We need a new product: a low self-driving base on wheels with a flat deck, for indoor deliveries. The customers run fleets in hospitals, labs and offices. They own the machines and pay for every repair, so the battery and a wheel drive have to come out with hand tools and the outer skin left on. Some will put totes on the deck. Others will bolt their own top in its place, and that needs 24 V, 12 V, network, USB and a way into the stop circuit. Plan on 200 a year.

It carries 70 kg at walking pace, 1 m/s, on dry floors, and runs 8 hours of rounds on a 24 V battery. It charges itself at a dock or by cable. The buildings have ramps up to 1 in 6 and door sills of 10 mm. It must turn round in a 900 mm aisle, be no wider than 600 mm, and keep the deck below 330 mm. Two people lift it into a van, so 50 kg at most. Fully loaded on the level it stops within half a metre from 1 m/s, even if the power fails, and it stays put on the ramp. It has to see people all round it, notice low things ahead, stop when it touches something in front, and not drive down a staircase.

Aim for a build cost of €5,500, with no more than €10,000 of tooling in total. We have printers, lathes, mills, welding and a sheet shop next door. Within an hour's drive there are foundries, a forge, plastic and rubber moulders, an extruder, platers, painters and a board assembler, and we buy from the usual motor and bearing catalogues.

## Design

**What the ramp and the aisle ask for**

A ramp of 1 in 6 is 9.5 degrees; I take 10. My goal for the base is 40 kg, but I estimate nearly 47 kg, so I size with 47 + 70 = 117 kg. Standing on the ramp takes 117 × 9.81 × sin 10° = 199 N. Climbing adds about 14 N of rolling drag.

The aisle settles where the drive wheels go. Two wheels driven at different speeds turn the base about the point between them. At mid-length, the farthest point is the bumper's corner at 395 mm, a circle of 790 mm. With the drive wheels at the rear casters' line, the front corner would swing at 607 mm, a circle of over 1.2 m. So they sit at mid-length, 400 mm apart, with a swivel caster near each corner.

Two drive wheels and four casters on a rigid frame don't work on a ramp. With trailing casters 204 mm ahead and 260 mm behind, the drive wheels hang 204 × 260 / 464 × tan 10° = 20 mm in the air at its foot. Something must be sprung. If it were the casters, on four springs of 3.2 N/mm, 70 kg set down 100 mm ahead of the middle would tip the deck by 687 × 100 / (4 × 3.2 × 232²) = 0.1 rad, or 6 degrees. I spring the drive wheels, with 22 mm of droop and 21 mm of bump, and leave the casters rigid. The price is that goods add no grip.

**The wheel and its slide**

Climbing takes 213 N × 0.084 m / 2 = 8.9 N·m a wheel. A geared motor behind the tyre would need about 120 mm. It would start 177 mm from the middle and end at 57, inside a battery that reaches to 80. A hub motor inside the 168 mm tyre uses room that is there anyway and has no gears to wear. A bought 250 W motor set gives 13.2 N·m peak and 3.9 N·m rated. The rated torque climbs about 4 degrees without end, so the steep ramp is short duty. A thermistor between the coils lets the driver cut back at 120 °C.

A spring-applied disc brake of 12 N·m sits on each wheel. Standing on the ramp takes 8.4 N·m, which it holds without current.

The 6001 and 6003 bearings lie either side of the tyre's middle. The alloy steel axle sees most at full bump and full preload: about 300 N at the tyre, 48 mm from the notch where it is clamped. With a side push of 0.7 × 300 = 210 N at the floor, 84 mm lower, that makes 32 N·m, or 122 MPa. Tripled for the notch's sharp corners it is 366, under the 450 or so that tempered 42CrMo4 bears without end. The motor's torque passes a 5 mm key: 13.2 N·m / 8.5 mm = 1.55 kN on a 2 × 7 mm flank, 111 MPa on the aluminium stator carrier, whose 6061-T6 yields at 240.

The tyre stands 64 mm outboard of the two 12 mm guide rods, and the bushings are 56 mm apart between centres. Plain bushes with a friction of 0.2 would eat 2 × 64 / 56 × 0.2 = 46% of the spring's force. Sealed ball bushings remove that. The spring gives (132 − 87) × 3.16 = 142 N a side. With 9 kg of wheels, the tyres bear 373 N. An M10 screw adds preload for a bolted-on top, never for goods, so unloading on the level can't lift the base off its casters.

**Carrying the goods**

The load goes down beside the casters: deck panel, two rails, four supports and posts, and a folded bracket over each caster. The 5 mm panel spans 204 mm between the rails. A 200 mm wide strip of it under 700 N, clear of the well, sees 43 MPa; its 5052-H32 yields at about 160. A 20 × 25 mm rail with all 700 N at mid-span sees 31 MPa of its 240. The brackets see about 142 MPa at their foot screws if one caster takes 375 N. With all 70 kg over one corner, a single caster takes about 70 kg and its bracket 142 × 687 / 375 = 260 MPa. S235 would yield at 235, so they are 4 mm S355, in a grade for cold folding, which yields at 355. Casters for 50 kg would be overloaded there too, so these are rated for 80. The rails have four M8 threads for a customer's top, which replaces the panel. The sockets sit in a drained well hung from the deck frame, so they stay when the panel goes.

**Seeing out and stopping**

A lidar on the deck would be in the way of the goods. I leave a slot 36 mm high under the deck and hang one lidar in the front right corner and one at the rear left; together they see nearly all round, but the shell hides a triangle up to about 300 mm wide beside each flank. The deck stands on posts well inside the slot. One camera looks up over the front and one looks level at low things.

Four drop sensors sit 302 mm from mid-length, 98 mm ahead of the trailing casters' contact. With a friction of 0.7 the tyres hold 261 N, so from 0.5 m/s the base stops in 117 × 0.25 / (2 × 261) = 56 mm. The other 42 mm leave sensor and brakes 0.08 s to act, which is to be measured; if they take longer, that speed must drop. Faster driving is allowed only while the lower camera sees floor ahead.

A rubber bumper over a switch strip wraps the front and its corners. The stop loop runs through the stop button, the charge socket and the customer's top. It feeds the contactor coil, the driver's enable input and both brakes. The bumper opens its return without the processor.

**What 200 a year allows**

An injection tool for a skin this size would use up the tooling money several times over. The shells are 2 mm aluminium, laser cut, folded, and rolled at the corners. The deck, battery tray and shelves are cut sheet too. The camera recess can't be folded into the shell, so it is a printed nylon insert. Hub cups, covers and axles are turned; wheel carriers, guide blocks and uprights are milled from plate. Castings would need patterns and then the same machining of seats. The bumper is the one piece with a mould, because its hollow, rib and lips need one. Casters, brakes, motor parts, bushings, battery, driver and sensors are bought.

**Leads, assembly and repair**

Three phase wires and a sensor lead leave each hub through the axle's 8 mm bore. They arch to a clip on a round-nosed saddle, so the moving part meets no sharp edge. The harness runs along both sides of the battery in combs.

Brackets with their casters and the battery tray go on the base plate first. The hubs and their slides are built on the bench and lifted in from below. Shelves and boards follow. The top frame is bolted up separately and set on the brackets, where the posts float 1.5 mm before they are screwed down. Shells, battery, well and deck go on last.

For a repair, four screws free the panel and four more the well. With the drain hose, the plugs and the four screws of its cover out too, the battery lifts out through the hatches. With the panel and the well off, to reach its plugs, a drive unit drops out below after its four foot screws, two bridge screws, preload screw and leads.

**Against the brief**

- Width: met, 524 mm over the bumper, and at most 524 + 2 × 38 = 600 mm with the larger one below.
- Turning: met as drawn, 790 mm. With the larger bumper below it is at most 790 + 2 × 38 = 866 mm, which leaves 17 mm a side; to be tested.
- Deck height: met, 295 mm.
- Mass: to be weighed. The estimate is about 47 kg, and the larger bumpers below must fit into the 3 kg left. I guess them at 0.6 kg, and the 80 kg casters at up to 0.8 kg more than I reckon here. At 49 + 70 = 119 kg the loads I reckon with rise by up to 3%, which turns no verdict.
- 70 kg: met. With the load near the middle, each caster carries about 20 kg of its 80. With all of it over one corner, a single caster takes about 70 kg of its 80, and its bracket 260 MPa of its 355.
- 1 m/s: met, the motors reach 1.3 m/s.
- Ramp: met for peak motor torque, brake torque and travel. How long a ramp it climbs before the windings reach 120 °C has to be worked out. Grip is to be tested, since climbing needs a friction of 213 / 373 = 0.57 and standing still 199 / 373 = 0.53. At the crest the springs push with about 410 N against an empty body of 367 N, so the empty base rocks over; about 5 kg on deck keeps it down. Empty, it needs softer springs: 1.5 N/mm at the same 142 N would push with 284 + 2 × 20 × 1.5 = 344 N, if they can be made to fit.
- Sill of 10 mm: missed from rest. The trailing front casters bear 769 × 260 / 464 = 431 N and need 0.93 × 431 = 401 N, and the tyres hold 261. From rest it manages about 5 mm; 10 mm needs a run-up at about 0.3 m/s, to be tested. The controller backs off from a sill it has stopped at, far enough for the casters to trail again on the way back, and takes that run-up.
- Stopping: 0.22 m plus the brakes' closing time, at a friction of 0.7; to be tested. Down the ramp only 62 N of grip is left over. At a friction of 0.6, barely more than climbing needs, and 119 kg it is 224 + 14 − 203 = 35 N with the rolling drag, so the ramps are marked in its map and the controller keeps to 0.1 m/s from before the crest to the foot, for the larger bumper below to cover the stop of 119 × 0.01 / (2 × 35) = 17 mm plus closing time.
- Sensing: missed on touch and beside the flanks, the rest to be tested. The turning base could hit someone in a blind triangle, so each flank needs a distance sensor of its own. The bumper stands only 12 mm proud, so after a touch at speed the base pushes on for its braking distance. The controller keeps to 0.3 m/s unless the lidars and the lower camera see a clear way, and the bumper must grow to give way by the 117 × 0.09 / (2 × 261) = 20 mm, plus closing time, of a stop from there. The 600 mm limit leaves it 38 mm more a side. There is no touch strip at the rear, only the lidar. The same bumper and strip must go round the rear, with the dock block raised clear of them, room for them in the dock, and a switch that is never bridged, as the front one is to let the base back off. The charge contacts stand 31 mm proud, which leaves at most 12 + 38 − 31 = 19 mm to stop in, so the controller reverses at no more than 0.1 m/s, for a stop of 117 × 0.01 / (2 × 261) = 2 mm plus closing time. How deep and how soft the bumpers are has to be worked out from the brakes' measured closing time, and with it their mould and the height of the dock block.
- 8 hours: to be tested with full loads. A pack of 30 Ah would give 24 V × 30 Ah / 90 W = 8.0 h, with no reserve for ageing or full loads. The 40 Ah pack gives 24 × 40 × 0.8 / 90 = 8.5 h with a fifth lost to age. It weighs about 8 kg and must keep to its tray, as there is no room for a larger one: 960 Wh in 4.56 l is 210 Wh/l, which lithium-ion packs reach.
- Charging by cable, and the supplies for a customer's top: met. Charging at a dock: to be tested, for how well the base backs onto it.
- Repair with the skin on: the shells stay on, but the deck panel, or a customer's top in its place, comes off. I still have to ask the buyer whether that counts as skin; if it does, the layout must change. To be timed.
- Cost and tooling: not costed; parts, labour and the larger bumpers' mould must be added up before release. Folded sheet, the printed recess, the single mould and bought drive parts serve them.

The wheels have no housings, so it stays a dry-floor machine.

The model that follows doesn't have the larger bumpers, front and rear, the raised dock block or the flank sensors yet. They hold up its release: without them someone could be hurt.

design.py (build123d, millimetres) builds the pieces and their assembly, and ends with product, the parts list, where each made piece names the folder of its shop programs. Its other words: bodies: what moves as one, the first standing still; joins: how the copies of a body hold; joints: a tree, each at 0 in the pose drawn; stops: copies that meet at the end of a range; rolls: how it runs on the floor; springs: their two ends; cables: drawn only; order: each copy with the way it comes from, and how far; show: about six seconds of the product at work; along: threaded on before the wire is fixed; carries: the load of its use; yearly: how many are made in a year; spec: the ratings, loads, sizes and flows of such a product; drives: what moves each axis; tools: tool points with their payload. Part 1 of 4:

FILE: design.py
"""Mobile robot chassis base: two sprung and braked hub motor wheels, four twin-wheel casters, a flat deck over a lidar slot.

The front faces -y. Left and right are as seen from the front.
"""
import math
from functools import cache

from build123d import *


# ---------------------------------------------------------------- outside
WIDTH, LENGTH, CORNER = 500, 676, 95
SIDE, END = WIDTH / 2, LENGTH / 2
Z_SKIRT, Z_SLOT, Z_RIM, Z_DECK = 62, 226, 262, 295
SKIN = 2  # sheet of shells, rim, slot walls and well; also their inside bend radius
GAP = 0.8  # between a plate and the rolled skin round it
DECK_T = 5
WELL_W, WELL_L, WELL_DEPTH, WELL_Y = 108, 190, 42, -127
SLOT_END, SLOT_BEVEL = 135, 15  # the slot ends this far behind the front, in a bevel at 45 degrees
CORE_BACK, CORE_HALF, CORE_R, WING_BACK = 60, 182, 75, 152  # the black wall in the slot
RECESS_W, RECESS_DEPTH, Z_RECESS, SILL_RISE = 196, 15, 158, 23
LENS_D, LENS_T, LENS_X, LENS_UP = 13.4, 1.5, (-30.5, 3, 30.5), 11.5  # LENS_UP: along the sill
RIB_Z, RIB_L, RIB_W, RIB_SLANT = (183, 193, 202), 14, 1.6, 36  # grooves in the cheeks of the recess
WINDOW_W, WINDOW_H, WINDOW_R, Z_WINDOW = 89, 17, 5, 105
BUMPER_H, BUMPER_PROUD, BUMPER_R = 20, 12, 4
LIDAR_AT, DOME_D, Z_DOME = (195, -281), 40, 248.5  # a second slot and lidar at the rear
DOME_SEAM = (-2, 0.5)  # the fine seam down the dome: from its middle, width
CASTER_X, CASTER_Y, TRAIL = 160, 232, 28  # the rear pair mirrors the front pair
CASTER_D, CASTER_W, CASTER_TRACK = 75, 15, 44
CASTER_POSE = (0, 48, 0, 0)  # swivel angles, in the order of CORNERS
CORNERS = {"front left": (-1, -1, 180), "front right": (1, -1, 270), "rear left": (-1, 1, 90), "rear right": (1, 1, 0)}

# ---------------------------------------------------------------- threads, ISO metric coarse
PITCH = {3: 0.5, 4: 0.7, 5: 0.8, 6: 1, 8: 1.25, 10: 1.5}
TAP_DRILL = {3: 2.5, 4: 3.3, 5: 4.2, 6: 5, 8: 6.8, 10: 8.5}
CLEAR = {3: 3.4, 4: 4.5, 5: 5.5, 6: 6.6, 8: 9, 10: 11}
COUNTERBORE = {5: (10, 5.5), 6: (11, 6.5), 8: (14, 9)}
LOOSE = 5.2  # M4 holes in the skin, which is lined up before it is tightened
CLINCH_HOLE, STANDOFF_HOLE, STANDOFF_H = 5.4, 4.2, 10  # self-clinching M4 nuts and M3 standoffs
PANEL_HOLE, PANEL_NOTCH = 22.3, (3.2, 24.1)  # IEC 60947-5-1 mounting hole, 22 mm, with its notch against turning: width, size over hole and notch
EDGE = 0.5  # lead-in chamfers


def four(x, y, centre=(0, 0)):
    return [(centre[0] + i * x, centre[1] + j * y) for j in (-1, 1) for i in (-1, 1)]


def two(x, y, centre=(0, 0)):
    return [(centre[0] + i * x, centre[1] + i * y) for i in (-1, 1)]


def turned(points, angle, shift=(0, 0)):
    c, s = math.cos(math.radians(angle)), math.sin(math.radians(angle))
    return [(round(shift[0] + c * x - s * y, 6), round(shift[1] + s * x + c * y, 6)) for x, y in points]


def ring_of(radius, angles):
    return [turned([(radius, 0)], a)[0] for a in angles]


def both_ends(points):
    return [*points, *turned(points, 180)]


def at_corners(points):
    """Points of a caster bracket, at all four corners of the robot."""
    return [p for i, j, a in CORNERS.values() for p in turned(points, a, (i * CASTER_X, j * CASTER_Y))]


# ---------------------------------------------------------------- frame
BASE_T, BASE_INSET = 6, 4.5
Z_BASE = Z_SKIRT + SKIN + BASE_T  # top of the base plate
SWIVEL_ROOM, WHEEL_BAY, LEAD_BAY = 74, (116, 237, 90), (90, 76)  # radius; x from, x to, half length; x from, half length
Z_CASTER, BRACKET_T, BRACKET_W, BRACKET_LEG, BRACKET_FOOT, BRACKET_TOP = 100, 4, 72, 76, 104, (-66, 38)
Z_BRACKET = Z_CASTER + BRACKET_T
CASTER_PLATE, CASTER_HOLES = 60, four(23, 23)
BRACKET_FEET = [(-95, -24), (-95, 24), (-24, -95), (24, -95)]
BRACKET_POST = (-48, -48)
POST_HOLE, POST_ROOM, WASHER = 11, 22, (16, 8.4, 1.6)  # a post floats 1.5 each way on its bracket, and is screwed down last, through the base plate
SHELF_INSET, SHELF_PITCH = 55, 22
BRACKET_TAPS = [(-SHELF_INSET, -SHELF_PITCH), (-SHELF_INSET, SHELF_PITCH), (-SHELF_PITCH, -SHELF_INSET), (SHELF_PITCH, -SHELF_INSET)]
POST_X, POST_Y = CASTER_X + BRACKET_POST[0], CASTER_Y + BRACKET_POST[1]
POSTS = four(POST_X, POST_Y)
MIDDLE_T, FRAME_T = 4, 3
Z_MIDDLE, Z_FRAME, Z_PANEL = Z_SLOT - MIDDLE_T, Z_RIM + FRAME_T, Z_DECK - DECK_T
POST_D, POST_H, POST_THREAD, SPIGOT_D, SPIGOT_H, SPIGOT_PLAY = 25, Z_MIDDLE - Z_BRACKET, 20, 14, 10, 0.1
SUPPORT_H, SUPPORT_SEAT = Z_RIM - Z_SLOT, SPIGOT_H - MIDDLE_T + 1
RAIL_W, RAIL_H, RAIL_L = 20, Z_PANEL - Z_FRAME, 560
RAIL_HOLES, PAYLOAD_HOLES = two(0, POST_Y), two(0, 250)
HATCH, FRAME_HATCH, EAR_HATCH = (192, 496), (168, 496), (192, 80)  # width, length; the battery lifts out through them, and all fuses lie under them
LAND_L, LANDS_X, LANDS_Y = 40, (-130, -45, 45, 130), (-220, -75, 75, 220)  # the rim is welded to the deck frame at these lands only, and is free round its corners
SIDE_HATCH, SIDE_HATCH_X = (96, 290), 170  # over each drive unit and its preload screw

# ---------------------------------------------------------------- fixings of the skin
FLANGE, FLANGE_HOLE, RELIEF, SEAM = 22, 13, 2, 0.5
END_TAB_X, END_TAB_W, SIDE_FLANGE, TOP_FLANGE = 110, 30, (100, 190), (SEAM, 178)  # beside the tabs the wall stays flat to its edge, under the bumper's lip
SHELL_SCREWS = [(i * END_TAB_X, FLANGE_HOLE - END) for i in (-1, 1)] + [(i * (SIDE - FLANGE_HOLE), -y) for i in (-1, 1) for y in (115, 175)]
TOP_SCREWS = [(i * (SIDE - FLANGE_HOLE), -y) for i in (-1, 1) for y in (25, 160)]
WING_END, WING_FOOT, CORE_FOOT, WING_NOTCH = 244, (194, 222), 190, (20, 6)
WALL_SCREWS = [(x, CORE_BACK + FLANGE_HOLE - END) for x in (-75, 75)] + [(i * sum(WING_FOOT) / 2, WING_BACK + FLANGE_HOLE - END) for i in (-1, 1)]
Z_WELL = Z_DECK - WELL_DEPTH  # top of the well's floor
WELL_LAP, WELL_GAP, WELL_SLIT, WELL_LIP = 1, 0.2, 2.5, 14  # the deck laps over the well's walls, and drips inside them; gap at its seams before welding
WELL_HALF = (WELL_W / 2 + WELL_LAP + SKIN, WELL_L / 2 + WELL_LAP + SKIN)  # to the outside of its walls
WELL_SOCKETS, WELL_SCREWS, WELL_EAR = four(20, 20, (0, -28)), four(92, 60), (140, 42, 16)  # ear: length, width, leg
SPOUT_AT, SPOUT_D, SPOUT_BORE, SPOUT_L = (-44, -13), 8, 5.5, 19  # from the middle of the well's floor: over the gap between the battery and the power shelf
BARB_D, BARB_TIP, BARB_L, BARB_LAND = 9, 7.4, 5, 0.5  # for a hose of 8 mm bore
DRAIN_AT, TAIL_HEX, TAIL_L = (-166, -108), (14, 5), 20  # the hose ends on a tail in the base plate; its hexagon: across flats, height
HOSE_D, HOSE_PUSH, HOSE_BEND, HOSE_BOW, HOSE_Z = 11, 13, 33, 64, (202, 194, 128, 123)  # it falls all the way, in a bow that lets the well rise by 120
BAND_W, BAND_T, BAND_GRIP, BAND_EARS = 6, 0.7, 0.4, (5, 5)  # spring clips behind the barbs; ears: width, reach
LUG_L, LUG_LEG, LUG_T, LUG_TAPS = 50, 20, 4, two(15, 0, (0, 13))  # angles under the deck panel; taps: x, depth below it
LUG_Y = (WELL_Y - WELL_HALF[1], END - SKIN)  # against the well's front wall, and against the rim at the rear
BEZEL_WALL, BEZEL_LIP, BEZEL_FLANGE, BEZEL_PLAY, LENS_PLAY = 2.5, 1.5, 12, 0.5, 0.25
SILL = math.degrees(math.atan2(RECESS_DEPTH, SILL_RISE))  # the sill leans back by this angle
PANE_LAP, PANE_T = 6, 2
EYE_X, EYE_GAP, MASK, MASK_HOLE = (-25, 0, 25), 4, (76, 24, 6), 12  # the obstacle camera's two lenses and its projector; the foam mask is squeezed by a third
BUMPER_WALL, BUMPER_RIB, BUMPER_END, BUMPER_LIP = 2, 4, 3, (2.3, 5.5)  # lip: thickness, height
CLAMP_RAIL_OFF, CLAMP_RAIL_T, CLAMP_RAIL_H, CLAMP_RAIL_ARC = 2, 2, 15, 85  # the rail inside the bumper stands this far off the shell, and squeezes both lips
BUMPER_SCREW_X, BUMPER_SCREW_ARC, Z_BUMPER = (50, 140), (40, 78), Z_SKIRT + BUMPER_H / 2  # on the flat front; degrees round the corners
STRIP_T, STRIP_H, STRIP_PLAY, STRIP_SHORT, STRIP_SEAT = 5, 10, 0.5, 11, CLAMP_RAIL_OFF + CLAMP_RAIL_T
STRIP_LEAD, GROMMET_HOLE = (-80, Z_BUMPER), 6
RAIL_SPACER_D, RAIL_SPACER_KNURL = 5.4, 5.5  # self-clinching M3 standoffs in the rail: the screws draw them hard against the shell, and end 1 short of the strip
VENT_W, VENT_PITCH, VENT_COUNT, Z_FAN, FAN_SIZE, FAN_T, FAN_HOLES, GUARD_T = 4, 7, 7, 180, 60, 15, four(25, 25), 1.5
STOP_AT, SWITCH_AT, CHARGE_AT, RELEASE_AT, ANTENNA_AT = (-125, 180), (125, 180), (125, 140), (-125, 130), (-65, 185)  # x, z on the rear shell
REAR_HOLES = [STOP_AT, SWITCH_AT, CHARGE_AT, RELEASE_AT, ANTENNA_AT]
Z_DOCK, DOCK_SIZE, DOCK_HOLES, DOCK_WINDOW = 105, (128, 48, 30), four(56, 16), (84, 34)  # the contacts stand 5 beyond the stop button, and meet the dock first
DOCK_THREAD = 12
CONTACT_SIZE, CONTACT_R, CONTACT_Y, CONTACT_SINK, CONTACT_HOLES = (96, 14, 8), 4, 10, 7, two(30, 0)
CONTACT_TAPS, LUG_ROOM, Z_CONTACT = [*CONTACT_HOLES, (0, 0)], (38, 11), DOCK_SIZE[2] - CONTACT_SINK  # the middle thread takes the lead's M4 ring lug
CONTACT_SCREWS = [(x, y) for y in (-CONTACT_Y, CONTACT_Y) for x, _ in CONTACT_HOLES]

# ---------------------------------------------------------------- hub motor, along its axis from the tyre's middle outward
TRACK, TYRE_D, TYRE_W = 400, 168, 45
Z_AXLE = TYRE_D / 2
RIM_D, LIP_D, LIP_T, CUP_MOUTH, CUP_CROWN, CROWN_D = 128, 135, 3, -21.5, 33.5, (124, 110)
ROTOR_D, ROTOR_Z, CUP_BORE, CUP_POCKET = 112, (-15.5, 17), 106, (19, 51, 29.5)  # pocket: inner radius, outer radius, floor
OUTER_BEARING, INNER_BEARING = (12, 17.1, 28, 8), (17, 22.8, 35, 10)  # 6001, 6003: bore, inner ring, outside, width
Z_OUTER_BEARING, Z_INNER_BEARING, BEARING_RELIEF, END_FLOAT = 21, -25.5, 24, 0.2
COVER_T, COVER_SPIGOT, COVER_BOSS, COVER_NOSE, NOSE_SQUARE, NOSE_R = 3, 4, 43, -35, 34, 5  # the square nose turns the brake's disc
NOSE_COLLAR, NOSE_ROOT = 46, -27.5  # it stands on a round collar, which leaves 5.5 of wall round the bearing's seat and 2 of floor under it
BRAKE_D, BRAKE_Z, BRAKE_BORE, BRAKE_BACK, BRAKE_PLAY, DISC_D, DISC_Z = 94, (-46, -26), 48, -36.5, 0.2, 78, (-32.5, -28.1)
BRAKE_HOLES, BRAKE_THREAD, BRAKE_LEAD, BRAKE_LEAD_HOLE = two(21, 0, (0, 21)), 11, (-27, 8), 4.5  # y, z from the axle
COVER_HOLES, COVER_THREAD, COVER_SINK = ring_of(60, range(30, 360, 60)), 11, 9
SEAL_D, SEAL_W, SEAL_GRIP, POTTING_L = 25, 4, (0.2, 0.4), 10  # SEAL_GRIP: on the diameters of seat and lip
AXLE_D, AXLE_PLAY, AXLE_END, AXLE_FLAT, COLLAR_D, COLLAR_END, AXLE_BORE = 15, 0.04, -85, 6, 22, 6, 8
AXLE_SHOULDER, SHOULDER_EDGE, FLAT_Z = BRAKE_Z[0], 0.3, (-80.2, -47.8)  # the shoulder stops on the carrier; the flat is a notch, in which the clamp holds the axle both ways
LEAD_SLOT, BORE_END = (7, -14, 3), -6  # the leads leave the bore by a cross slot: width, from, to
KEY_W, KEY_L, KEY_Z, KEY_SINK, KEY_ROOF = 5, 12, 13, 3, 10.8  # DIN 6885 A
SPIDER_D, SPIDER_BORE, SPIDER_Z, SPIDER_LIP, SPIDER_PRESS = 68, 54, (-16.4, 20), 72, 0.05
SPIDER_WINDOW, SPIDER_NOTCH = (20, 10, 60), 10  # window: radius, width, arc
STATOR_D, STATOR_Z, TEETH, TOOTH_W, COIL_W, COIL_R, COIL_END, MAGNETS = 101, (-9, 15), 27, 4.6, 8.8, (39, 48), 6, 30
BACK_IRON = 3  # wall of the steel ring behind the magnets
BOND, COVER_PLAY = 0.04, 0.1  # play of a bonded seat and of the cover's spigot
RING_GRIP, SEAT_PLAY = 0.02, 0.02  # the bearings' outer rings turn under the load and are pressed in (N7); the inner rings stand still and slide on (g6)
HALL_R, HALL_ARC, HALL_HOLES, BOARD_T = (22.5, 51.5), 110, ring_of(30.5, (-38, 38)), 1.6
SPIDER_TAPS, SPIDER_THREAD = turned(HALL_HOLES, 180), 6
HALL_PADS, ENCODER_TRACK, ENCODER_T = 24.8, (35, 42), 1.8  # radii of the lead's pads and of the magnetic track, which runs 0.6 off the read chip
NTC_R, NTC_ANGLE, NTC_SIZE, NTC_PROUD, NTC_LEAD_D = 45, 8.5 * 360 / TEETH, (6, 5, 4), 1.2, 0.8  # the thermistor lies between the end turns of two coils
NTC_LANES, NTC_PAD_ANGLE = (NTC_R - 1.25, NTC_R + 1.25), HALL_ARC / 2 - 4  # radii of its two leads; their pads on the Hall board
LEAD_D, LEAD_PLACES = 3, four(1.6, 1.6)  # in the axle's bore: the sensor lead, then three single phase wires of 2.5 mm2

# ---------------------------------------------------------------- suspension, from the middle of its frame
TOWER_X, TOWER_W, TOWER_L = 136, 32, 160
DROOP, BUMP = 22, 21  # the wheel drops 20 at the foot of a 10 degree ramp, and rises as far at its crest
BLOCK_T, BLOCK_STEP, Z_LOWER, Z_UPPER = 14, 2, 41, 190  # the uprights seat in the steps; inner faces of the two guide blocks
ROD_D, ROD_PLAY, ROD_SEAT, ROD_THREAD, RODS = 12, 0.02, 4, 15, two(0, 42)  # ground shafting, g6
ROD_L = Z_UPPER - Z_LOWER + 2 * ROD_SEAT
Z_UPRIGHT = Z_LOWER - BLOCK_STEP
UPRIGHT_T, UPRIGHT_H, UPRIGHT_THREAD, FOOT_L, FOOT_T, FOOT_R = 16, Z_UPPER + BLOCK_STEP - Z_UPRIGHT, 12, 32, 10, 9
UPRIGHT_Y, Z_FOOT = (TOWER_L - UPRIGHT_T) / 2, Z_BASE - BASE_T - FOOT_T  # the feet lie under the base plate: a drive unit drops out below
UPRIGHT_TAPS, FOOT_HOLES, FOOT_DOWEL, DOWEL_D, DOWEL_L, DOWEL_PLAY = two(9, 0), two(10, 0, (0, 30)), (0, 30), 5, 14, 0.2
BLOCK_HOLES = both_ends([(x, UPRIGHT_Y) for x, _ in UPRIGHT_TAPS])
BLOCK_TAPS = two(0, 20)
CARRIER_W, CARRIER_L, CARRIER_Z, CARRIER_R = 2 * (TRACK / 2 + AXLE_SHOULDER - TOWER_X), 120, (-10, 66), 4  # heights from the axle
CLAMP_L, CLAMP_T, CLAMP_GAP, CLAMP_HOLES, CLAMP_THREAD = 50, 8, 0.5, four(9, 14), 12
BUSH_D, BUSH_L, BUSH_PROUD, BUSH_RING, BUSH_PLAY = 21, 30, 5, (24, 1.2), 0.04  # LM12UU ball bushings, each seated on its circlip
Z_SPRING, SPRING_POCKET, CAP_D, CAP_T, CAP_SPIGOT, CAP_SEAT = 100, 30, 28, 3, (23, 8), (10.5, 2)  # spigot, seat of the screw: diameter, length
# The spring gives 3.2 N/mm, and 142 N as drawn: both together leave 82 N of the bare body's 367 on the casters, which keeps all four down on a 10 degree ramp.
# The preload follows only what is bolted on, never the goods, so unloading can't lift the body: each screw goes in by 1 mm for every kg of upper module.
# After 15 mm its head meets the nut, at 190 N; at full bump the spring is then 51 long, and 12 from solid
SPRING_WIRE, SPRING_D, SPRING_COILS, SPRING_FREE, SPRING_L, PRELOAD_L = 2.8, 29, 11, 132, Z_UPPER - CAP_T - Z_SPRING, 40
DROOP_D, DROOP_BORE, DROOP_T = 24, ROD_D + 0.2, Z_AXLE + CARRIER_Z[0] - BUSH_PROUD - DROOP - Z_LOWER
BUFFER_H = Z_UPPER - Z_AXLE - CARRIER_Z[1] - BUSH_PROUD - BUMP
FOOT_SCREWS = both_ends([(TOWER_X + x, j * (UPRIGHT_Y + y)) for j in (-1, 1) for x, y in FOOT_HOLES])
DOWELS = both_ends([(TOWER_X, j * (UPRIGHT_Y + FOOT_DOWEL[1])) for j in (-1, 1)])

# ---------------------------------------------------------------- battery and electrics
BATTERY, BATTERY_PLAY, PAD_T = (160, 230, 124), 1, 4
TRAY_H, TRAY_FLARE, TRAY_HOLES = 20, (10, 30), four(55, 90)  # flare: length, degrees; it leads the pack in from 5 off
BRIDGE_X, BRIDGE_L, BRIDGE_T, Z_BRIDGE = (82, TOWER_X + TOWER_W / 2), 120, 4, Z_UPPER + BLOCK_T
Z_BATTERY, Z_LID, LID_T, LID_EARS, LID_LIP = Z_BASE + SKIN + PAD_T, Z_BRIDGE + BRIDGE_T, 3, (186, 60), 24
PAD_SIZE, PAD_WINDOW, PAD_HOLE, FOAM, FOAM_WINDOW, SOFT_R = (150, 220), (80, 140), 10, (120, 180, 12), (70, 130), 6  # the foam is squeezed by a third
EAR_HOLES, TOWER_SCREWS = two(0, 20, (87.5, 0)), turned(BLOCK_TAPS, 0, (TOWER_X, 0))
COMB_X, COMB_Y, COMB_SIZE, COMB_TAPS, COMB_THREAD = BRIDGE_X[0], 45, (32, 82, 8), [(18, 0), (26, 0)], 11
COMB_NOTCHES, NOTCH_DEPTH = ((-2, 44), (56, 77)), 12  # from, to below the bridge
COMB_SCREWS = [p for j in (-1, 1) for p in turned(COMB_TAPS, 0, (COMB_X, j * COMB_Y))]
CLIP_X, CLIP_Y, CLIP_SIZE, CLIP_TAPS, CLIP_THREAD, CLIP_GRIP = 100, -128, (36, 18, 8), two(13, 0), 12, 0.2
SADDLE_H, SADDLE_W, SADDLE_R = 20, 20, 16  # the clip stands on a saddle, so the leads pass well over the base plate's edge at full droop
Z_CLIP = Z_BASE + SADDLE_H
TRIM_T, TRIM_LEG, TRIM_SHORT = 1.5, 6, 2  # rubber channel round the lead bay
CLIP_LANES = [CLIP_X + k * LEAD_D for k in range(-2, 3)]  # the axle's four leads, and the brake's
CLIPS = [(i * CLIP_X, CLIP_Y) for i in (1, -1)]
CLIP_SCREWS = [p for at in CLIPS for p in turned(CLIP_TAPS, 0, at)]
EAR_T = 2  # mounting flanges of the bought units
ROUTER_AT, ROUTER_SIZE, ROUTER_HOLES = (0, 70), (100, 70, 22), two(56, 0)
IMU_AT, IMU_SIZE, IMU_HOLES = (0, -10), (30, 24, 14), two(20, 0)
DRIVER_AT, DRIVER_SIZE, DRIVER_HOLES, DRIVER_THREAD = (0, -216), (97, 120, 31), four(35, 45), 8  # screwed from below, so the shelf over it stays
CONVERTER_AT, CONVERTER_SIZE, CONVERTER_HOLES = (0, 200), (74, 74, 32), two(0, 43)
SPEAKER_AT, SPEAKER_SIZE, SPEAKER_HOLES = (0, 285), 50, four(20, 20)
DROPS, DROP_TURN, DROP_SIZE, DROP_HOLES, DROP_EYE = four(209, 302), 35, (20, 16, 16), two(14, 0), 12  # in the corners, ahead of and outside the casters
DROP_ANGLES = [math.copysign(DROP_TURN, -x * y) for x, y in DROPS]
SHELF_SIZE, SHELF_T, SHELF_EAR, LOW_SPACER, HIGH_SPACER = (192, 124), 4, (228, 62), 12, 50
SHELF_HOLES = four(CASTER_X - SHELF_INSET, SHELF_PITCH)
Z_SHELF = Z_BRACKET + LOW_SPACER
Z_TOP_SHELF = Z_SHELF + SHELF_T + HIGH_SPACER
COMPUTER_SIZE, COMPUTER_HOLES = (150, 104, 40), four(81, 40)
POWER_AT, POWER_SIZE, POWER_HOLES = (-35, 0), (110, 116), four(50, 53)  # places on the front shelf
FUSE_AT, FUSE_SIZE, FUSE_HOLES = (55, 47), (50, 20, 18), two(30, 0)
CONTACTOR_AT, CONTACTOR_D, CONTACTOR_H, CONTACTOR_HOLES = (60, -18), 40, 42, two(0, 26)
BRANCH_AT, BRANCH_SIZE, BRANCH_HOLES = (89, -18), (12, 30, 14), two(0, 20)  # the precharge fuse, beside the contactor's load stud
CONTROL_AT, CONTROL_SIZE, CONTROL_HOLES = (0, -2), (140, 90), four(65, 40)
POWER_PLUGS = {"battery": (40, 42), "drive": (40, 12), "pack": (40, -7), "converter": (-30, 50), "deck": (-45, 37), "dock": (-46, 19), "charger": (-45, -18),
               "link": (-31, -52), "stop": (-11, -52), "interlock": (-1, -52), "module": (9, -52), "coil": (21, -52), "enable": (34, -52),
               "release": (2, -40), "left brake": (19, -40), "right brake": (32, -40), "precharge": (47, -32)}
CONTROL_PLUGS = {"supply": (60, 25), "computer": (60, 10), "router": (60, -10), "deck": (60, -25), "fan": (45, 35), "usb": (-45, 35),
                 "drop 1": (-60, -25), "drop 2": (-60, -10), "drop 3": (-60, 10), "drop 4": (-60, 25),
                 "can": (-47, -35), "link": (-24, -35), "inertial": (-1, -35), "bumper": (12, -35)}
CAMERA_SIZE, CAMERA_HOLES, CAMERA_BACK, CAMERA_SET = (90, 25, 25), two(22.5, 0), 26, 9  # CAMERA_SET: behind the sill
MAST_W, MAST_FOOT, MAST_FEET = 130, 23, two(55, 0, (0, CAMERA_BACK + 14 - END))
LIDAR_D, LIDAR_H, LIDAR_HOLES = 56, 22, two(24, 24)

# Middles of the sockets and studs on the bought units; each stands PROUD of its wall
PROUD, STOP_DEPTH, SWITCH_DEPTH, SWITCH_D, SOCKET_DEPTH, ANTENNA_DEPTH, SPEAKER_H = 4, 40, 48, 43, 23, 14, 18
BATTERY_SOCKETS = [(x, -BATTERY[1] / 2, 94) for x in (25, 45)]  # over the fuse, with 65 free for the plugs
DRIVER_SOCKETS = [(i * DRIVER_SIZE[0] / 2, y, 15) for i in (1, -1) for y in (51, 41, 31, 21)]
CONVERTER_SOCKETS = [(x, -CONVERTER_SIZE[1] / 2, 15) for x in (-20, 20)]
COMPUTER_SOCKETS = [(x, -COMPUTER_SIZE[1] / 2, 20) for x in range(-60, 61, 15)]
ROUTER_SOCKETS = [(x, j * ROUTER_SIZE[1] / 2, 12) for x, j in ((-20, 1), (20, 1), (-20, -1), (-40, 1))]
FUSE_SOCKETS = [(x, 0, FUSE_SIZE[2]) for x in (-15, 15)]
BRANCH_SOCKETS = [(0, y, BRANCH_SIZE[2]) for y in (8, -8)]
CONTACTOR_SOCKETS = [(x, y, CONTACTOR_H) for x, y in ((-10, 0), (10, 0), (0, -10))]
IMU_SOCKETS, DROP_SOCKETS = [(0, -IMU_SIZE[1] / 2, 7)], [(0, 0, DROP_SIZE[2])]
LIDAR_SOCKET, CAMERA_SOCKET = (0, LIDAR_D / 2, 10), (-CAMERA_SIZE[0] / 2, 0, 8)


def moved(points, by):
    return turned(points, 0, by)


BASE_SCREWS = TRAY_HOLES + moved(CONVERTER_HOLES, CONVERTER_AT) + MAST_FEET
BASE_TAPS = {
    3: [p for at, angle in zip(DROPS, DROP_ANGLES) for p in turned(DROP_HOLES, angle, at)] + moved(SPEAKER_HOLES, SPEAKER_AT),
    4: both_ends(SHELL_SCREWS) + BASE_SCREWS,
    5: at_corners(BRACKET_FEET) + FOOT_SCREWS,
    10: [DRAIN_AT],
}
MIDDLE_TAPS = {4: both_ends(WALL_SCREWS)}
FRAME_TAPS = {3: both_ends(moved(LIDAR_HOLES, LIDAR_AT)), 4: moved(WELL_SCREWS, (0, WELL_Y))}
LID_TAPS = {3: moved(ROUTER_HOLES, ROUTER_AT) + moved(IMU_HOLES, IMU_AT)}
POWER_SHELF_TAPS = {4: moved(FUSE_HOLES, FUSE_AT) + moved(CONTACTOR_HOLES, CONTACTOR_AT) + moved(BRANCH_HOLES, BRANCH_AT)}

FRONT = Plane.XZ.offset(END)  # the outer face of the front shell; its z points out of the robot
SILL_PLANE = Plane((0, -END, Z_RECESS), x_dir=(1, 0, 0), z_dir=(0, -SILL_RISE, RECESS_DEPTH))
ON_SILL = SILL_PLANE.shift_origin(SILL_PLANE.from_local_coords((0, LENS_UP)))  # origin in the row of lenses
CAMERA_SEAT = ON_SILL.offset(-CAMERA_SET - CAMERA_SIZE[2])
BELOW = (Align.CENTER, Align.CENTER, Align.MAX)
ABOVE = (Align.CENTER, Align.CENTER, Align.MIN)


# ---------------------------------------------------------------- shared features
def plan(inset=0):
    """The robot's outline from above."""
    return RectangleRounded(WIDTH - 2 * inset, LENGTH - 2 * inset, CORNER - inset)


def circles(points, diameter, mode=Mode.SUBTRACT):
    with Locations(*points):
        Circle(diameter / 2, mode=mode)


def panel_holes(points, mode=Mode.SUBTRACT):
    circles(points, PANEL_HOLE, mode)
    with Locations(*points):
        Rectangle(PANEL_NOTCH[0], PANEL_NOTCH[1] - PANEL_HOLE / 2, align=(Align.CENTER, Align.MIN), mode=mode)


def folded(plane, points, thickness, radius=None):
    """Section of a folded sheet along its middle line; radius is inside the bends."""
    points = [Vector(p) for p in points]
    ways = [(b - a).normalized() for a, b in zip(points, points[1:])]
    across = [Vector(-way.Y, way.X) * thickness / 2 for way in ways]
    with BuildSketch(plane) as section:
        with BuildLine():
            for side in (-1, 1):
                last = points[0] + across[0] * side
                for k, inside in enumerate(radius or [thickness] * (len(points) - 2)):
                    turn = math.atan2(ways[k].cross(ways[k + 1]).Z, ways[k].dot(ways[k + 1]))
                    reach = (inside + thickness / 2) * math.tan(abs(turn) / 2)
                    start, end = points[k + 1] - ways[k] * reach + across[k] * side, points[k + 1] + ways[k + 1] * reach + across[k + 1] * side
                    Line(last, start)
                    TangentArc(start, end, tangent=ways[k])
                    last = end
                Line(last, points[-1] + across[-1] * side)
            for k in (0, -1):
                Line(points[k] - across[k], points[k] + across[k])
        make_face()
    return section.sketch


def half_section(*points):
    """Half section (radius, z) of a round piece."""
    with BuildSketch(Plane.XZ) as section:
        with BuildLine():
            Polyline(*points, close=True)
        make_face()
    return section.sketch


def pilot_depth(size, depth):
    return depth + 3 * PITCH[size]


def blind_thread(size, depth):
    """Cutter of a blind tapped hole, from z = 0 downward, with the tap drill's run-out and point."""
    core, floor = TAP_DRILL[size] / 2, -pilot_depth(size, depth)
    point = core / math.tan(math.radians(70))
    with BuildPart(mode=Mode.PRIVATE) as hole:
        revolve(half_section((0, 0), (size / 2, 0), (size / 2, -depth), (core, -depth), (core, floor), (0, floor - point)), Axis.Z)
    return hole.part


def angle_strip(length, width, leg, thickness=SKIN):
    """A flange along x: its leg rises from the origin, its foot runs toward +y, both with their outer face on the axes."""
    half = thickness / 2
    with BuildPart(mode=Mode.PRIVATE) as strip:
        extrude(folded(Plane.YZ, [(half, leg), (half, half), (width, half)], thickness), length / 2, both=True)
    return strip.part


def add_flanges(places, length, width=FLANGE):
    """Folds a flange in from a wall's edge, with a relief at each end."""
    reach = 2 * SKIN + 1.5
    with Locations(*places):
        Box(length + 2 * RELIEF, 3 * SKIN, reach, align=ABOVE, mode=Mode.SUBTRACT)
        add(angle_strip(length, width, reach))


def up(x, y, z, angle=0):
    return Location((x, y, z), (0, 0, angle))


def down(x, y, z):
    return Location((x, y, z), (180, 0, 0))


def on_rear(x, z, out=0):
    """On the rear shell, z pointing out of the robot."""
    return Location(Plane((x, END + out, z), x_dir=(-1, 0, 0), z_dir=(0, 1, 0)))


def round_bumper(out=0):
    """At each screw of the bumper, on the front shell, z pointing out of the robot."""
    ahead = Location(Plane.XZ.offset(CORNER + out))
    seats = [(x, 0) for x in BUMPER_SCREW_X] + [(SIDE - CORNER, angle) for angle in BUMPER_SCREW_ARC]
    return [up(i * x, CORNER - END, Z_BUMPER, i * angle) * ahead for i in (-1, 1) for x, angle in seats]


# ---------------------------------------------------------------- skin
@cache
def shell_blank():
    """A half shell, open toward +y, with the bevels that end the lidar slot and its fixing flanges."""
    x, y, apex = SIDE - SKIN / 2, SKIN / 2 - END, SLOT_END - END + SKIN / 2 / math.tan(math.radians(22.5))
    fold = apex + 1.5 * SKIN / math.tan(math.radians(22.5))
    run = SLOT_BEVEL - SKIN / 2 - SKIN / 2 / math.sqrt(2)
    with BuildPart() as shell:
        extrude(folded(Plane.XY.offset(Z_SKIRT), [(-x, -SEAM), (-x, y), (x, y), (x, -SEAM)], SKIN, [CORNER - SKIN] * 2), Z_SLOT - Z_SKIRT, dir=(0, 0, 1))
        for i in (-1, 1):
            extrude(folded(Plane.XY.offset(Z_SLOT + RELIEF), [(i * x, -SEAM), (i * x, apex), (i * (x - run), apex + run)], SKIN), Z_RIM - Z_SLOT - RELIEF, dir=(0, 0, 1))
            with Locations((i * x, -SEAM, Z_SLOT)):
                Box(SKIN, -SEAM - fold - 1, RELIEF, align=(Align.CENTER, Align.MAX, Align.MIN))
        add_flanges([up(i * END_TAB_X, -END, Z_SKIRT) for i in (-1, 1)], END_TAB_W)
        add_flanges([up(i * SIDE, -sum(SIDE_FLANGE) / 2, Z_SKIRT, i * 90) for i in (-1, 1)], SIDE_FLANGE[1] - SIDE_FLANGE[0])
        add_flanges([up(i * SIDE, -sum(TOP_FLANGE) / 2, Z_RIM, i * 90) * Rotation(0, 180, 0) for i in (-1, 1)], TOP_FLANGE[1] - TOP_FLANGE[0])
        for z, points, diameter in ((Z_SKIRT, SHELL_SCREWS, LOOSE), (Z_RIM - SKIN, TOP_SCREWS, CLINCH_HOLE)):
            with BuildSketch(Plane.XY.offset(z)):
                circles(points, diameter, Mode.ADD)
            extrude(amount=SKIN, mode=Mode.SUBTRACT)
    return shell.part


@cache
def formed_front_shell():
    with BuildPart() as shell:
        add(shell_blank())
        with BuildSketch(FRONT):
            with Locations((0, Z_RECESS - BEZEL_LIP - BEZEL_PLAY)):
                Rectangle(RECESS_W + 2 * (BEZEL_LIP + BEZEL_PLAY), Z_SLOT, align=(Align.CENTER, Align.MIN))
            with Locations((0, Z_WINDOW)):
                RectangleRounded(WINDOW_W, WINDOW_H, WINDOW_R)
            circles([STRIP_LEAD], GROMMET_HOLE, Mode.ADD)  # lead of the bumper strip
        extrude(amount=-SKIN, mode=Mode.SUBTRACT)
    return shell.part


def make_front_shell():
    with BuildPart() as shell:
        add(formed_front_shell())
        with Locations(*round_bumper()):  # drilled after rolling, under the bumper
            Cylinder(CLEAR[3] / 2, 3 * SKIN, mode=Mode.SUBTRACT)
    return shell.part


def make_rear_shell():
    # Drawn like the front shell and turned round
    with BuildPart() as shell:
        add(shell_blank())
        with BuildSketch(FRONT):
            panel_holes([(-x, z) for x, z in REAR_HOLES], Mode.ADD)
            circles(moved(FAN_HOLES, (0, Z_FAN)) + moved(DOCK_HOLES, (0, Z_DOCK)), CLEAR[4], Mode.ADD)
            for k in range(VENT_COUNT):
                rise = (k - VENT_COUNT // 2) * VENT_PITCH
                with Locations((0, Z_FAN + rise)):
                    SlotOverall(2 * round(math.sqrt((FAN_SIZE / 2 - 3) ** 2 - rise ** 2)), VENT_W)
            with Locations((0, Z_DOCK)):
                RectangleRounded(*DOCK_WINDOW, 4)
        extrude(amount=-SKIN, mode=Mode.SUBTRACT)
    return shell.part


def recess(wall=0):
    """The camera recess, or the outside of its walls."""
    side, sill = wall * math.sqrt(2), wall / math.sin(math.radians(SILL))
    with BuildPart(mode=Mode.PRIVATE) as body:
        for depth in (SKIN if wall else 0, RECESS_DEPTH + wall):
            low = Z_RECESS + depth * SILL_RISE / RECESS_DEPTH - sill
            with BuildSketch(FRONT.offset(-depth)):
                with Locations((0, low)):
                    Rectangle(RECESS_W + 2 * (side - depth), Z_SLOT - low, align=(Align.CENTER, Align.MIN))
        loft(ruled=True)
    return body.part


def make_camera_bezel():
    # The recess is an insert with a hairline seam, as no press tool pays at this number
    with BuildPart() as bezel:
        add(recess(BEZEL_WALL))
        for depth, margin, top, thickness in ((0, BEZEL_LIP, Z_SLOT, SKIN), (SKIN, BEZEL_FLANGE, Z_MIDDLE - 1, BEZEL_WALL)):
            with BuildSketch(FRONT.offset(-depth)):
                with Locations((0, Z_RECESS - margin)):
                    Rectangle(RECESS_W + 2 * margin, top - Z_RECESS + margin, align=(Align.CENTER, Align.MIN))
            extrude(amount=-thickness)
        add(recess(), mode=Mode.SUBTRACT)
        with Locations(*[ON_SILL * Location((x, 0)) for x in LENS_X]):
            CounterBoreHole(LENS_D / 2 - 1.2, LENS_D / 2 + LENS_PLAY, LENS_T, BEZEL_WALL + 3)
        for i in (-1, 1):
            cheek = Plane((i * (RECESS_W - RECESS_DEPTH) / 2, RECESS_DEPTH / 2 - END, 0), x_dir=(1, -i, 0), z_dir=(-i, -1, 0))
            with BuildSketch(cheek):
                with Locations(*[(0, z) for z in RIB_Z]):
                    SlotOverall(RIB_L, RIB_W, rotation=-i * RIB_SLANT)
            extrude(amount=-1, mode=Mode.SUBTRACT)
    return bezel.part


def make_lens():
    with BuildPart() as lens:
        Cylinder(LENS_D / 2, LENS_T, align=ABOVE)
    return lens.part


def make_window():
    with BuildPart() as window:
        with BuildSketch():
            RectangleRounded(WINDOW_W + 2 * PANE_LAP, WINDOW_H + 2 * PANE_LAP, WINDOW_R)
        extrude(amount=PANE_T)
    return window.part


def make_camera_mask():
    # It keeps the projector's glare off the pane out of the two lenses
    with BuildPart() as mask:
        with BuildSketch():
            RectangleRounded(*MASK[:2], SOFT_R)
            circles([(x, 0) for x in EYE_X], MASK_HOLE)
        extrude(amount=MASK[2])
    return mask.part


def bumper_band(proud, z, height, short=0):
    """A band round the front of the shell; it ends so far short of where the corners do."""
    with BuildPart(mode=Mode.PRIVATE) as band:
        with BuildSketch(Plane.XY.offset(z)):
            plan(-proud)
            with Locations((0, CORNER - END - short)):
                Rectangle(2 * WIDTH, LENGTH, align=(Align.CENTER, Align.MAX), mode=Mode.INTERSECT)
        extrude(amount=height)
    return band.part


def bumper_outside(inset=0):
    """The bumper as a solid band, or what lies inset under its face."""
    with BuildPart(mode=Mode.PRIVATE) as outside:
        add(bumper_band(BUMPER_PROUD - inset, inset, BUMPER_H - 2 * inset))
        fillet([e for e in outside.edges() if e.center().Y < CORNER - END - 1 and e.bounding_box().size.Z < 0.1], BUMPER_R - inset)
    return outside.part


def bumper_groove():
    """The hollow behind the bumper's thin face, less the rib that presses the switch strip and the two lips that the rail clamps."""
    low, (lip, reach) = (BUMPER_H - BUMPER_RIB) / 2, BUMPER_LIP
    with BuildPart(mode=Mode.PRIVATE) as groove:
        add(bumper_outside(BUMPER_WALL))
        add(bumper_band(BUMPER_PROUD, low, BUMPER_RIB), mode=Mode.SUBTRACT)
        add(bumper_band(STRIP_SEAT + STRIP_T + STRIP_PLAY, low, BUMPER_RIB))
        for z in (0, BUMPER_H - reach):
            add(bumper_band(lip, z, reach), mode=Mode.SUBTRACT)
        add(bumper_band(BUMPER_PROUD, 0, BUMPER_H, BUMPER_END), mode=Mode.INTERSECT)
    return groove.part


def make_bumper():
    with BuildPart() as bumper:
        add(bumper_outside())
        add(bumper_groove(), mode=Mode.SUBTRACT)  # room for rail and switch strip
        add(bumper_band(0, 0, BUMPER_H), mode=Mode.SUBTRACT)
    return bumper.part


@cache
def rolled_bumper_rail():
    # It lies inside the bumper and carries the switch strip
    radius, turn = CORNER + CLAMP_RAIL_OFF + CLAMP_RAIL_T / 2, math.radians(CLAMP_RAIL_ARC)
    reach = radius * math.tan(turn / 2)
    knee = (SIDE - CORNER + reach, CORNER - END - radius)
    tip = turned([(reach + BUMPER_END, 0)], CLAMP_RAIL_ARC, knee)[0]
    line = [(-tip[0], tip[1]), (-knee[0], knee[1]), knee, tip]
    with BuildPart() as rail:
        extrude(folded(Plane.XY.offset(Z_BUMPER), line, CLAMP_RAIL_T, [CORNER + CLAMP_RAIL_OFF] * 2), CLAMP_RAIL_H / 2, both=True)
        with BuildSketch(FRONT):
            circles([STRIP_LEAD], GROMMET_HOLE, Mode.ADD)
        extrude(amount=STRIP_SEAT, mode=Mode.SUBTRACT)
    return rail.part


def make_bumper_rail():
    with BuildPart() as rail:
        add(rolled_bumper_rail())
        with Locations(*round_bumper(STRIP_SEAT)):
            Cylinder(RAIL_SPACER_D / 2, 3 * CLAMP_RAIL_T, mode=Mode.SUBTRACT)
    return rail.part


def make_rail_spacer():
    with BuildPart() as spacer:
        add(sleeve(RAIL_SPACER_D, 3, 0, CLAMP_RAIL_OFF))
        add(sleeve(RAIL_SPACER_KNURL, 3, CLAMP_RAIL_OFF, STRIP_SEAT))
    return spacer.part


def make_switch_strip():
    with BuildPart() as strip:
        add(bumper_band(STRIP_SEAT + STRIP_T, 0, STRIP_H, STRIP_SHORT))
        add(bumper_band(STRIP_SEAT, 0, STRIP_H), mode=Mode.SUBTRACT)
    return strip.part


def make_grommet():
    # Flush with the shell's outer face, z = 0
    sleeve_r, flange = GROMMET_HOLE / 2 + 0.1, GROMMET_HOLE / 2 + 1
    with BuildPart() as grommet:
        revolve(half_section((1.75, 0), (1.75, -SKIN - 1.5), (flange, -SKIN - 1.5), (flange, -SKIN), (sleeve_r, -SKIN), (sleeve_r, 0)), Axis.Z)
    return grommet.part


def make_slot_wall():
    half = SKIN / 2
    x, front, back = CORE_HALF - half, CORE_BACK + half - END, WING_BACK + half - END
    line = [(-WING_END, back), (-x, back), (-x, front), (x, front), (x, back), (WING_END, back)]
    with BuildPart() as wall:
        extrude(folded(Plane.XY, line, SKIN, [SKIN, CORE_R - SKIN, CORE_R - SKIN, SKIN]), SUPPORT_H - GAP, dir=(0, 0, 1))
        add_flanges([up(0, front - half, 0)], CORE_FOOT)
        add_flanges([up(i * sum(WING_FOOT) / 2, back - half, 0) for i in (-1, 1)], WING_FOOT[1] - WING_FOOT[0])
        with Locations(*[(i * WING_END, back, SUPPORT_H) for i in (-1, 1)]):  # lets the shell's top flange slide past
            Box(2 * WING_NOTCH[0], 2 * SKIN, 2 * WING_NOTCH[1], mode=Mode.SUBTRACT)
        with BuildSketch():
            circles(WALL_SCREWS, LOOSE, Mode.ADD)
        extrude(amount=SKIN, mode=Mode.SUBTRACT)
    return wall.part


def make_deck_rim():
    # One strip, rolled at four corners and welded shut at the rear; its long sides spring over the lands of the deck frame
    x, y = SIDE - SKIN / 2, END - SKIN / 2
    with BuildPart() as rim:
        extrude(folded(Plane.XY, [(-0.1, y), (-x, y), (-x, -y), (x, -y), (x, y), (0.1, y)], SKIN, [CORNER - SKIN] * 4), Z_DECK - Z_RIM, dir=(0, 0, 1))
        with BuildSketch(Plane.XZ.offset(-END)):
            circles([(x, Z_PANEL - Z_RIM - depth) for x, depth in LUG_TAPS], LOOSE, Mode.ADD)  # screws of the deck panel
        extrude(amount=SKIN, mode=Mode.SUBTRACT)
    return rim.part


def make_deck_panel():
    with BuildPart() as panel:
        with BuildSketch():
            plan(SKIN + GAP)
            with Locations((0, WELL_Y)):
                RectangleRounded(WELL_W, WELL_L, 0.5, mode=Mode.SUBTRACT)
        extrude(amount=DECK_T)
    return panel.part


def make_panel_lug():
    # It is welded under the deck panel with its face z = 0
    with BuildPart() as lug:
        with BuildSketch(Plane.YZ):
            Rectangle(LUG_LEG, LUG_T, align=Align.MIN)
            Rectangle(LUG_T, LUG_LEG, align=Align.MIN)
        extrude(amount=LUG_L / 2, both=True)
        with BuildSketch(Plane.XZ):
            circles(LUG_TAPS, 4, Mode.ADD)
        extrude(amount=-LUG_T, mode=Mode.SUBTRACT)
    return lug.part


def make_well():
    # Floor with three walls; the rear wall folds from the right one and leaves a slit over the floor, which a lip closes from behind.
    # All its seams are welded tight from outside, and their beads are left off
    (x, y), top, half = WELL_HALF, Z_PANEL - Z_WELL + SKIN, SKIN / 2
    bend, sill, lip = 2 * SKIN, SKIN + WELL_SLIT, WELL_HALF[1] + WELL_GAP + SKIN
    with BuildPart() as well:
        with BuildSketch():
            with Locations((0, bend - y)):
                Rectangle(2 * (x - bend), y + lip - 2 * bend, align=(Align.CENTER, Align.MIN))
            panel_holes(WELL_SOCKETS)  # in the front part of the floor
            circles([SPOUT_AT], SPOUT_D)
        extrude(amount=SKIN)
        with Locations(up(0, -y, 0)):
            add(angle_strip(2 * (x - bend), bend + 1, top))
        with Locations(up(0, lip, 0, 180)):
            add(angle_strip(2 * (x - bend), bend + 1, WELL_LIP))
        with Locations(up(-x, 0, 0, -90), up(x, 0, 0, 90)):
            add(angle_strip(2 * (y - bend - 1), bend + 1, top))
        raised = Plane.XY.offset(sill)
        extrude(folded(raised, [(x - half, -y), (x - half, y - half), (SKIN + WELL_GAP - x, y - half)], SKIN), top - sill, dir=(0, 0, 1))
        with BuildSketch(raised):
            with Locations((half - x, 0)):
                Rectangle(SKIN, 2 * y)
            with Locations((0, half - y)):
                Rectangle(2 * (x - SKIN - WELL_GAP), SKIN)
        extrude(amount=top - sill)
        with BuildSketch(Plane.XZ.offset(y)):
            circles([(across, top - depth) for across, depth in LUG_TAPS], LOOSE, Mode.ADD)
        extrude(amount=-SKIN, mode=Mode.SUBTRACT)
    return well.part


def make_well_ear():
    # The well hangs on the deck frame by two, so its sockets stay when an upper module takes the panel's place
    with BuildPart() as ear:
        add(angle_strip(*WELL_EAR))
        with BuildSketch():
            circles(two(WELL_SCREWS[-1][1], 0, (0, WELL_SCREWS[-1][0] - WELL_HALF[0])), LOOSE, Mode.ADD)
        extrude(amount=SKIN, mode=Mode.SUBTRACT)
    return ear.part


def barb(root, tip):
    """Half section of a hose barb along z, from the bore at its root round to the bore at its tip."""
    way = math.copysign(1, tip - root)
    back = tip - way * BARB_L
    return half_section((SPOUT_BORE / 2, root), (SPOUT_D / 2, root), (SPOUT_D / 2, back), (BARB_D / 2, back), (BARB_D / 2, back + way * BARB_LAND),
                        (BARB_TIP / 2, tip), (SPOUT_BORE / 2, tip))


def make_drain_spout():
    # Its top is flush with the well's floor; a hose leads what is spilt out under the robot
    with BuildPart() as spout:
        revolve(barb(0, -SPOUT_L), Axis.Z)
    return spout.part


def make_hose_tail():
    with BuildPart() as tail:
        revolve(barb(0, TAIL_L), Axis.Z)
        hexagon(TAIL_HEX[0], 0, TAIL_HEX[1])
        Cylinder(10 / 2, BASE_T + 2, align=BELOW)
        Hole(SPOUT_BORE / 2)
    return tail.part

def make_drain_hose():
    top, far = (SPOUT_AT[0], WELL_Y + SPOUT_AT[1]), (DRAIN_AT[0] - HOSE_BOW, DRAIN_AT[1])
    corners = [(*top, Z_WELL - SPOUT_L + HOSE_PUSH), *[(*at, z) for at, z in zip((top, far, far, DRAIN_AT), HOSE_Z)], (*DRAIN_AT, Z_BASE + TAIL_L - HOSE_PUSH)]
    with BuildPart() as hose:
        with BuildLine() as way:
            for bend in rounded(HOSE_BEND, corners):
                if len(bend) == 2:
                    Line(*bend)
                else:
                    ThreePointArc(*bend)
        with BuildSketch(Plane(corners[0])):
            Circle(HOSE_D / 2)
            Circle(SPOUT_D / 2, mode=Mode.SUBTRACT)
        sweep(path=way.wire())
    return hose.part


def rounded(radius, corners):
    """The straights (two points) and arcs (three points) of a way through corners in space."""
    corners = [Vector(*corner) for corner in corners]
    parts, last = [], corners[0]
    for before, corner, after in zip(corners, corners[1:], corners[2:]):
        into, onward = (corner - before).normalized(), (after - corner).normalized()
        half = math.radians(into.get_angle(onward)) / 2
        start, end = corner - into * radius * math.tan(half), corner + onward * radius * math.tan(half)
        parts += [(last, start), (start, corner + (onward - into).normalized() * radius * (1 / math.cos(half) - 1), end)]
        last = end
    return [*parts, (last, corners[-1])]


def make_hose_clip():
    # It is drawn closer than the hose, which it squeezes behind the barb
    bore = HOSE_D - BAND_GRIP
    with BuildPart() as clip:
        with BuildSketch():
            Circle(bore / 2 + BAND_T)
            with Locations(*two(0, BAND_EARS[0] / 2)):
                Rectangle(bore / 2 + BAND_EARS[1], BAND_T, align=(Align.MAX, Align.CENTER))
            Circle(bore / 2, mode=Mode.SUBTRACT)
        extrude(amount=BAND_W)
    return clip.part


# ---------------------------------------------------------------- frame
def tapped(taps):
    for size, points in taps.items():
        circles(points, size)


def hatches(*middle):
    for size in middle:
        RectangleRounded(*size, 10, mode=Mode.SUBTRACT)
    with Locations(*two(SIDE_HATCH_X, 0)):
        RectangleRounded(*SIDE_HATCH, 10, mode=Mode.SUBTRACT)


def lead_bay(more=0, mode=Mode.SUBTRACT):
    """The opening under a motor's leads, about the inner edge of its wheel bay."""
    RectangleRounded(2 * (WHEEL_BAY[0] - LEAD_BAY[0] + more), 2 * (LEAD_BAY[1] + more), 10 + more, mode=mode)


def make_base_plate():
    with BuildPart() as plate:
        with BuildSketch():
            plan(BASE_INSET)
            for i in (-1, 1):
                with Locations((i * (WHEEL_BAY[0] + WHEEL_BAY[1]) / 2, 0)):
                    RectangleRounded(WHEEL_BAY[1] - WHEEL_BAY[0], 2 * WHEEL_BAY[2], 4, mode=Mode.SUBTRACT)
                with Locations((i * WHEEL_BAY[0], 0)):
                    lead_bay()
            circles(four(CASTER_X, CASTER_Y), 2 * SWIVEL_ROOM)
            circles(POSTS, POST_ROOM)
            circles(DROPS, DROP_EYE)
            circles(moved([(0, 0), *ring_of(14, range(0, 360, 60))], SPEAKER_AT), 7)
            circles(DOWELS, DOWEL_D)
            circles(CLIP_SCREWS + moved(DRIVER_HOLES, DRIVER_AT), CLEAR[4])
            tapped(BASE_TAPS)
        extrude(amount=BASE_T)
    return plate.part


def make_edge_trim():
    # It sits on the edge of a lead bay; z = 0 is the base plate's underside
    with BuildPart() as trim:
        for inner, low, height, mode in ((-TRIM_T, -TRIM_T, BASE_T + 2 * TRIM_T, Mode.ADD), (0, 0, BASE_T, Mode.SUBTRACT)):
            with BuildSketch(Plane.XY.offset(low)):
                lead_bay(TRIM_LEG, Mode.ADD)
                lead_bay(inner)
            extrude(amount=height, mode=mode)
        split(bisect_by=Plane.YZ.offset(-TRIM_SHORT), keep=Keep.BOTTOM)
    return trim.part


def make_caster_bracket():
    # About the swivel axis; it stands on two legs, alike about its diagonal, so one piece serves all corners
    half, rise = BRACKET_T / 2, Z_CASTER - Z_BASE
    line = [(BRACKET_TOP[0] + 1, rise + half), (-BRACKET_LEG - half, rise + half), (-BRACKET_LEG - half, half), (-BRACKET_FOOT, half)]
    with BuildPart() as bracket:
        with BuildSketch(Plane.XY.offset(rise)) as top:
            with Locations((sum(BRACKET_TOP) / 2,) * 2):
                Rectangle(*(BRACKET_TOP[1] - BRACKET_TOP[0],) * 2)
            fillet([v for v in top.vertices() if abs(v.X - v.Y) < 0.1], 12)
        extrude(amount=BRACKET_T)
        for plane in (Plane.XZ, Plane.YZ):
            extrude(folded(plane, line, BRACKET_T), BRACKET_W / 2, both=True)
        with BuildSketch():
            circles(CASTER_HOLES, CLEAR[6], Mode.ADD)
            circles(BRACKET_FEET, CLEAR[5], Mode.ADD)
            circles([BRACKET_POST], POST_HOLE, Mode.ADD)
            circles(BRACKET_TAPS, 4, Mode.ADD)
        extrude(amount=rise + BRACKET_T, mode=Mode.SUBTRACT)
    return bracket.part


def make_post():
    r, pin, top = POST_D / 2, (SPIGOT_D - SPIGOT_PLAY) / 2, POST_H + SPIGOT_H
    with BuildPart() as post:
        revolve(half_section((0, 0), (r - EDGE, 0), (r, EDGE), (r, POST_H - EDGE), (r - EDGE, POST_H), (pin, POST_H), (pin, top - 1), (pin - 1, top), (0, top)), Axis.Z)
        with Locations(up(0, 0, top), down(0, 0, 0)):
            add(blind_thread(8, POST_THREAD), mode=Mode.SUBTRACT)
    return post.part


def make_deck_support():
    r, bore, seat = POST_D / 2, CLEAR[8] / 2, SPIGOT_D / 2
    with BuildPart() as support:
        revolve(half_section((seat + EDGE, 0), (r - EDGE, 0), (r, EDGE), (r, SUPPORT_H - EDGE), (r - EDGE, SUPPORT_H), (bore, SUPPORT_H),
                             (bore, SUPPORT_SEAT), (seat, SUPPORT_SEAT), (seat, EDGE)), Axis.Z)
    return support.part


def make_middle_plate():
    # Its black top face is the floor of both lidar slots
    depth, half = RECESS_DEPTH + BEZEL_WALL + GAP, RECESS_W / 2 + (BEZEL_WALL + GAP) * math.sqrt(2)
    with BuildPart() as plate:
        with BuildSketch():
            plan(SKIN + GAP)
            Polygon((-half, -END), (half, -END), (half - depth, depth - END), (depth - half, depth - END), align=None, mode=Mode.SUBTRACT)
            hatches(HATCH)
            circles(POSTS, SPIGOT_D + 0.2)
            tapped(MIDDLE_TAPS)
        extrude(amount=MIDDLE_T)
    return plate.part


def make_deck_frame():
    with BuildPart() as plate:
        with BuildSketch():
            plan(SKIN + GAP)
            with Locations(*[(0, y) for y in LANDS_Y]):
                Rectangle(WIDTH - 2 * SKIN, LAND_L)
            with Locations(*[(x, 0) for x in LANDS_X]):
                Rectangle(LAND_L, LENGTH - 2 * SKIN)
            hatches(FRAME_HATCH, EAR_HATCH)
            circles(both_ends([LIDAR_AT]), DOME_D + 1)
            circles(POSTS, CLEAR[8])
            circles(both_ends(TOP_SCREWS), LOOSE)
            tapped(FRAME_TAPS)
        extrude(amount=FRAME_T)
    return plate.part


def make_deck_rail():
    with BuildPart() as rail:
        Box(RAIL_W, RAIL_L, RAIL_H, align=ABOVE)
        with Locations(*[up(x, y, RAIL_H) for x, y in RAIL_HOLES]):
            CounterBoreHole(CLEAR[8] / 2, COUNTERBORE[8][0] / 2, COUNTERBORE[8][1])
        with Locations(*PAYLOAD_HOLES):
            Hole(8 / 2)  # M8 for an upper module; its floor takes the panel's place, over the well and its sockets
    return rail.part


# ---------------------------------------------------------------- hub motor
def make_hub_cup():
    rim, lip, face, seat = RIM_D / 2, LIP_D / 2, TYRE_W / 2, (OUTER_BEARING[2] - RING_GRIP) / 2
    floor = Z_OUTER_BEARING + OUTER_BEARING[3]
    with BuildPart() as cup:
        revolve(half_section(
            (0, CUP_CROWN), (CROWN_D[1] / 2, CUP_CROWN), (CROWN_D[0] / 2, face), (lip, face), (lip, face - LIP_T), (rim, face - LIP_T),
            (rim, CUP_MOUTH + EDGE), (rim - EDGE, CUP_MOUTH), (ROTOR_D / 2 + EDGE, CUP_MOUTH), (ROTOR_D / 2, CUP_MOUTH + EDGE),
            (ROTOR_D / 2, ROTOR_Z[1]), (CUP_BORE / 2, ROTOR_Z[1]), (CUP_BORE / 2, Z_OUTER_BEARING),
            (seat + EDGE, Z_OUTER_BEARING), (seat, Z_OUTER_BEARING + EDGE), (seat, floor),
            (BEARING_RELIEF / 2, floor), (BEARING_RELIEF / 2, floor + 1), (0, floor + 1)), Axis.Z)
        with BuildSketch(Plane.XY.offset(Z_OUTER_BEARING)):
            Circle(CUP_POCKET[1])
            Circle(CUP_POCKET[0], mode=Mode.SUBTRACT)
        extrude(amount=CUP_POCKET[2] - Z_OUTER_BEARING, mode=Mode.SUBTRACT)
        with Locations(*[down(x, y, CUP_MOUTH) for x, y in COVER_HOLES]):
            add(blind_thread(4, COVER_THREAD), mode=Mode.SUBTRACT)
    return cup.part
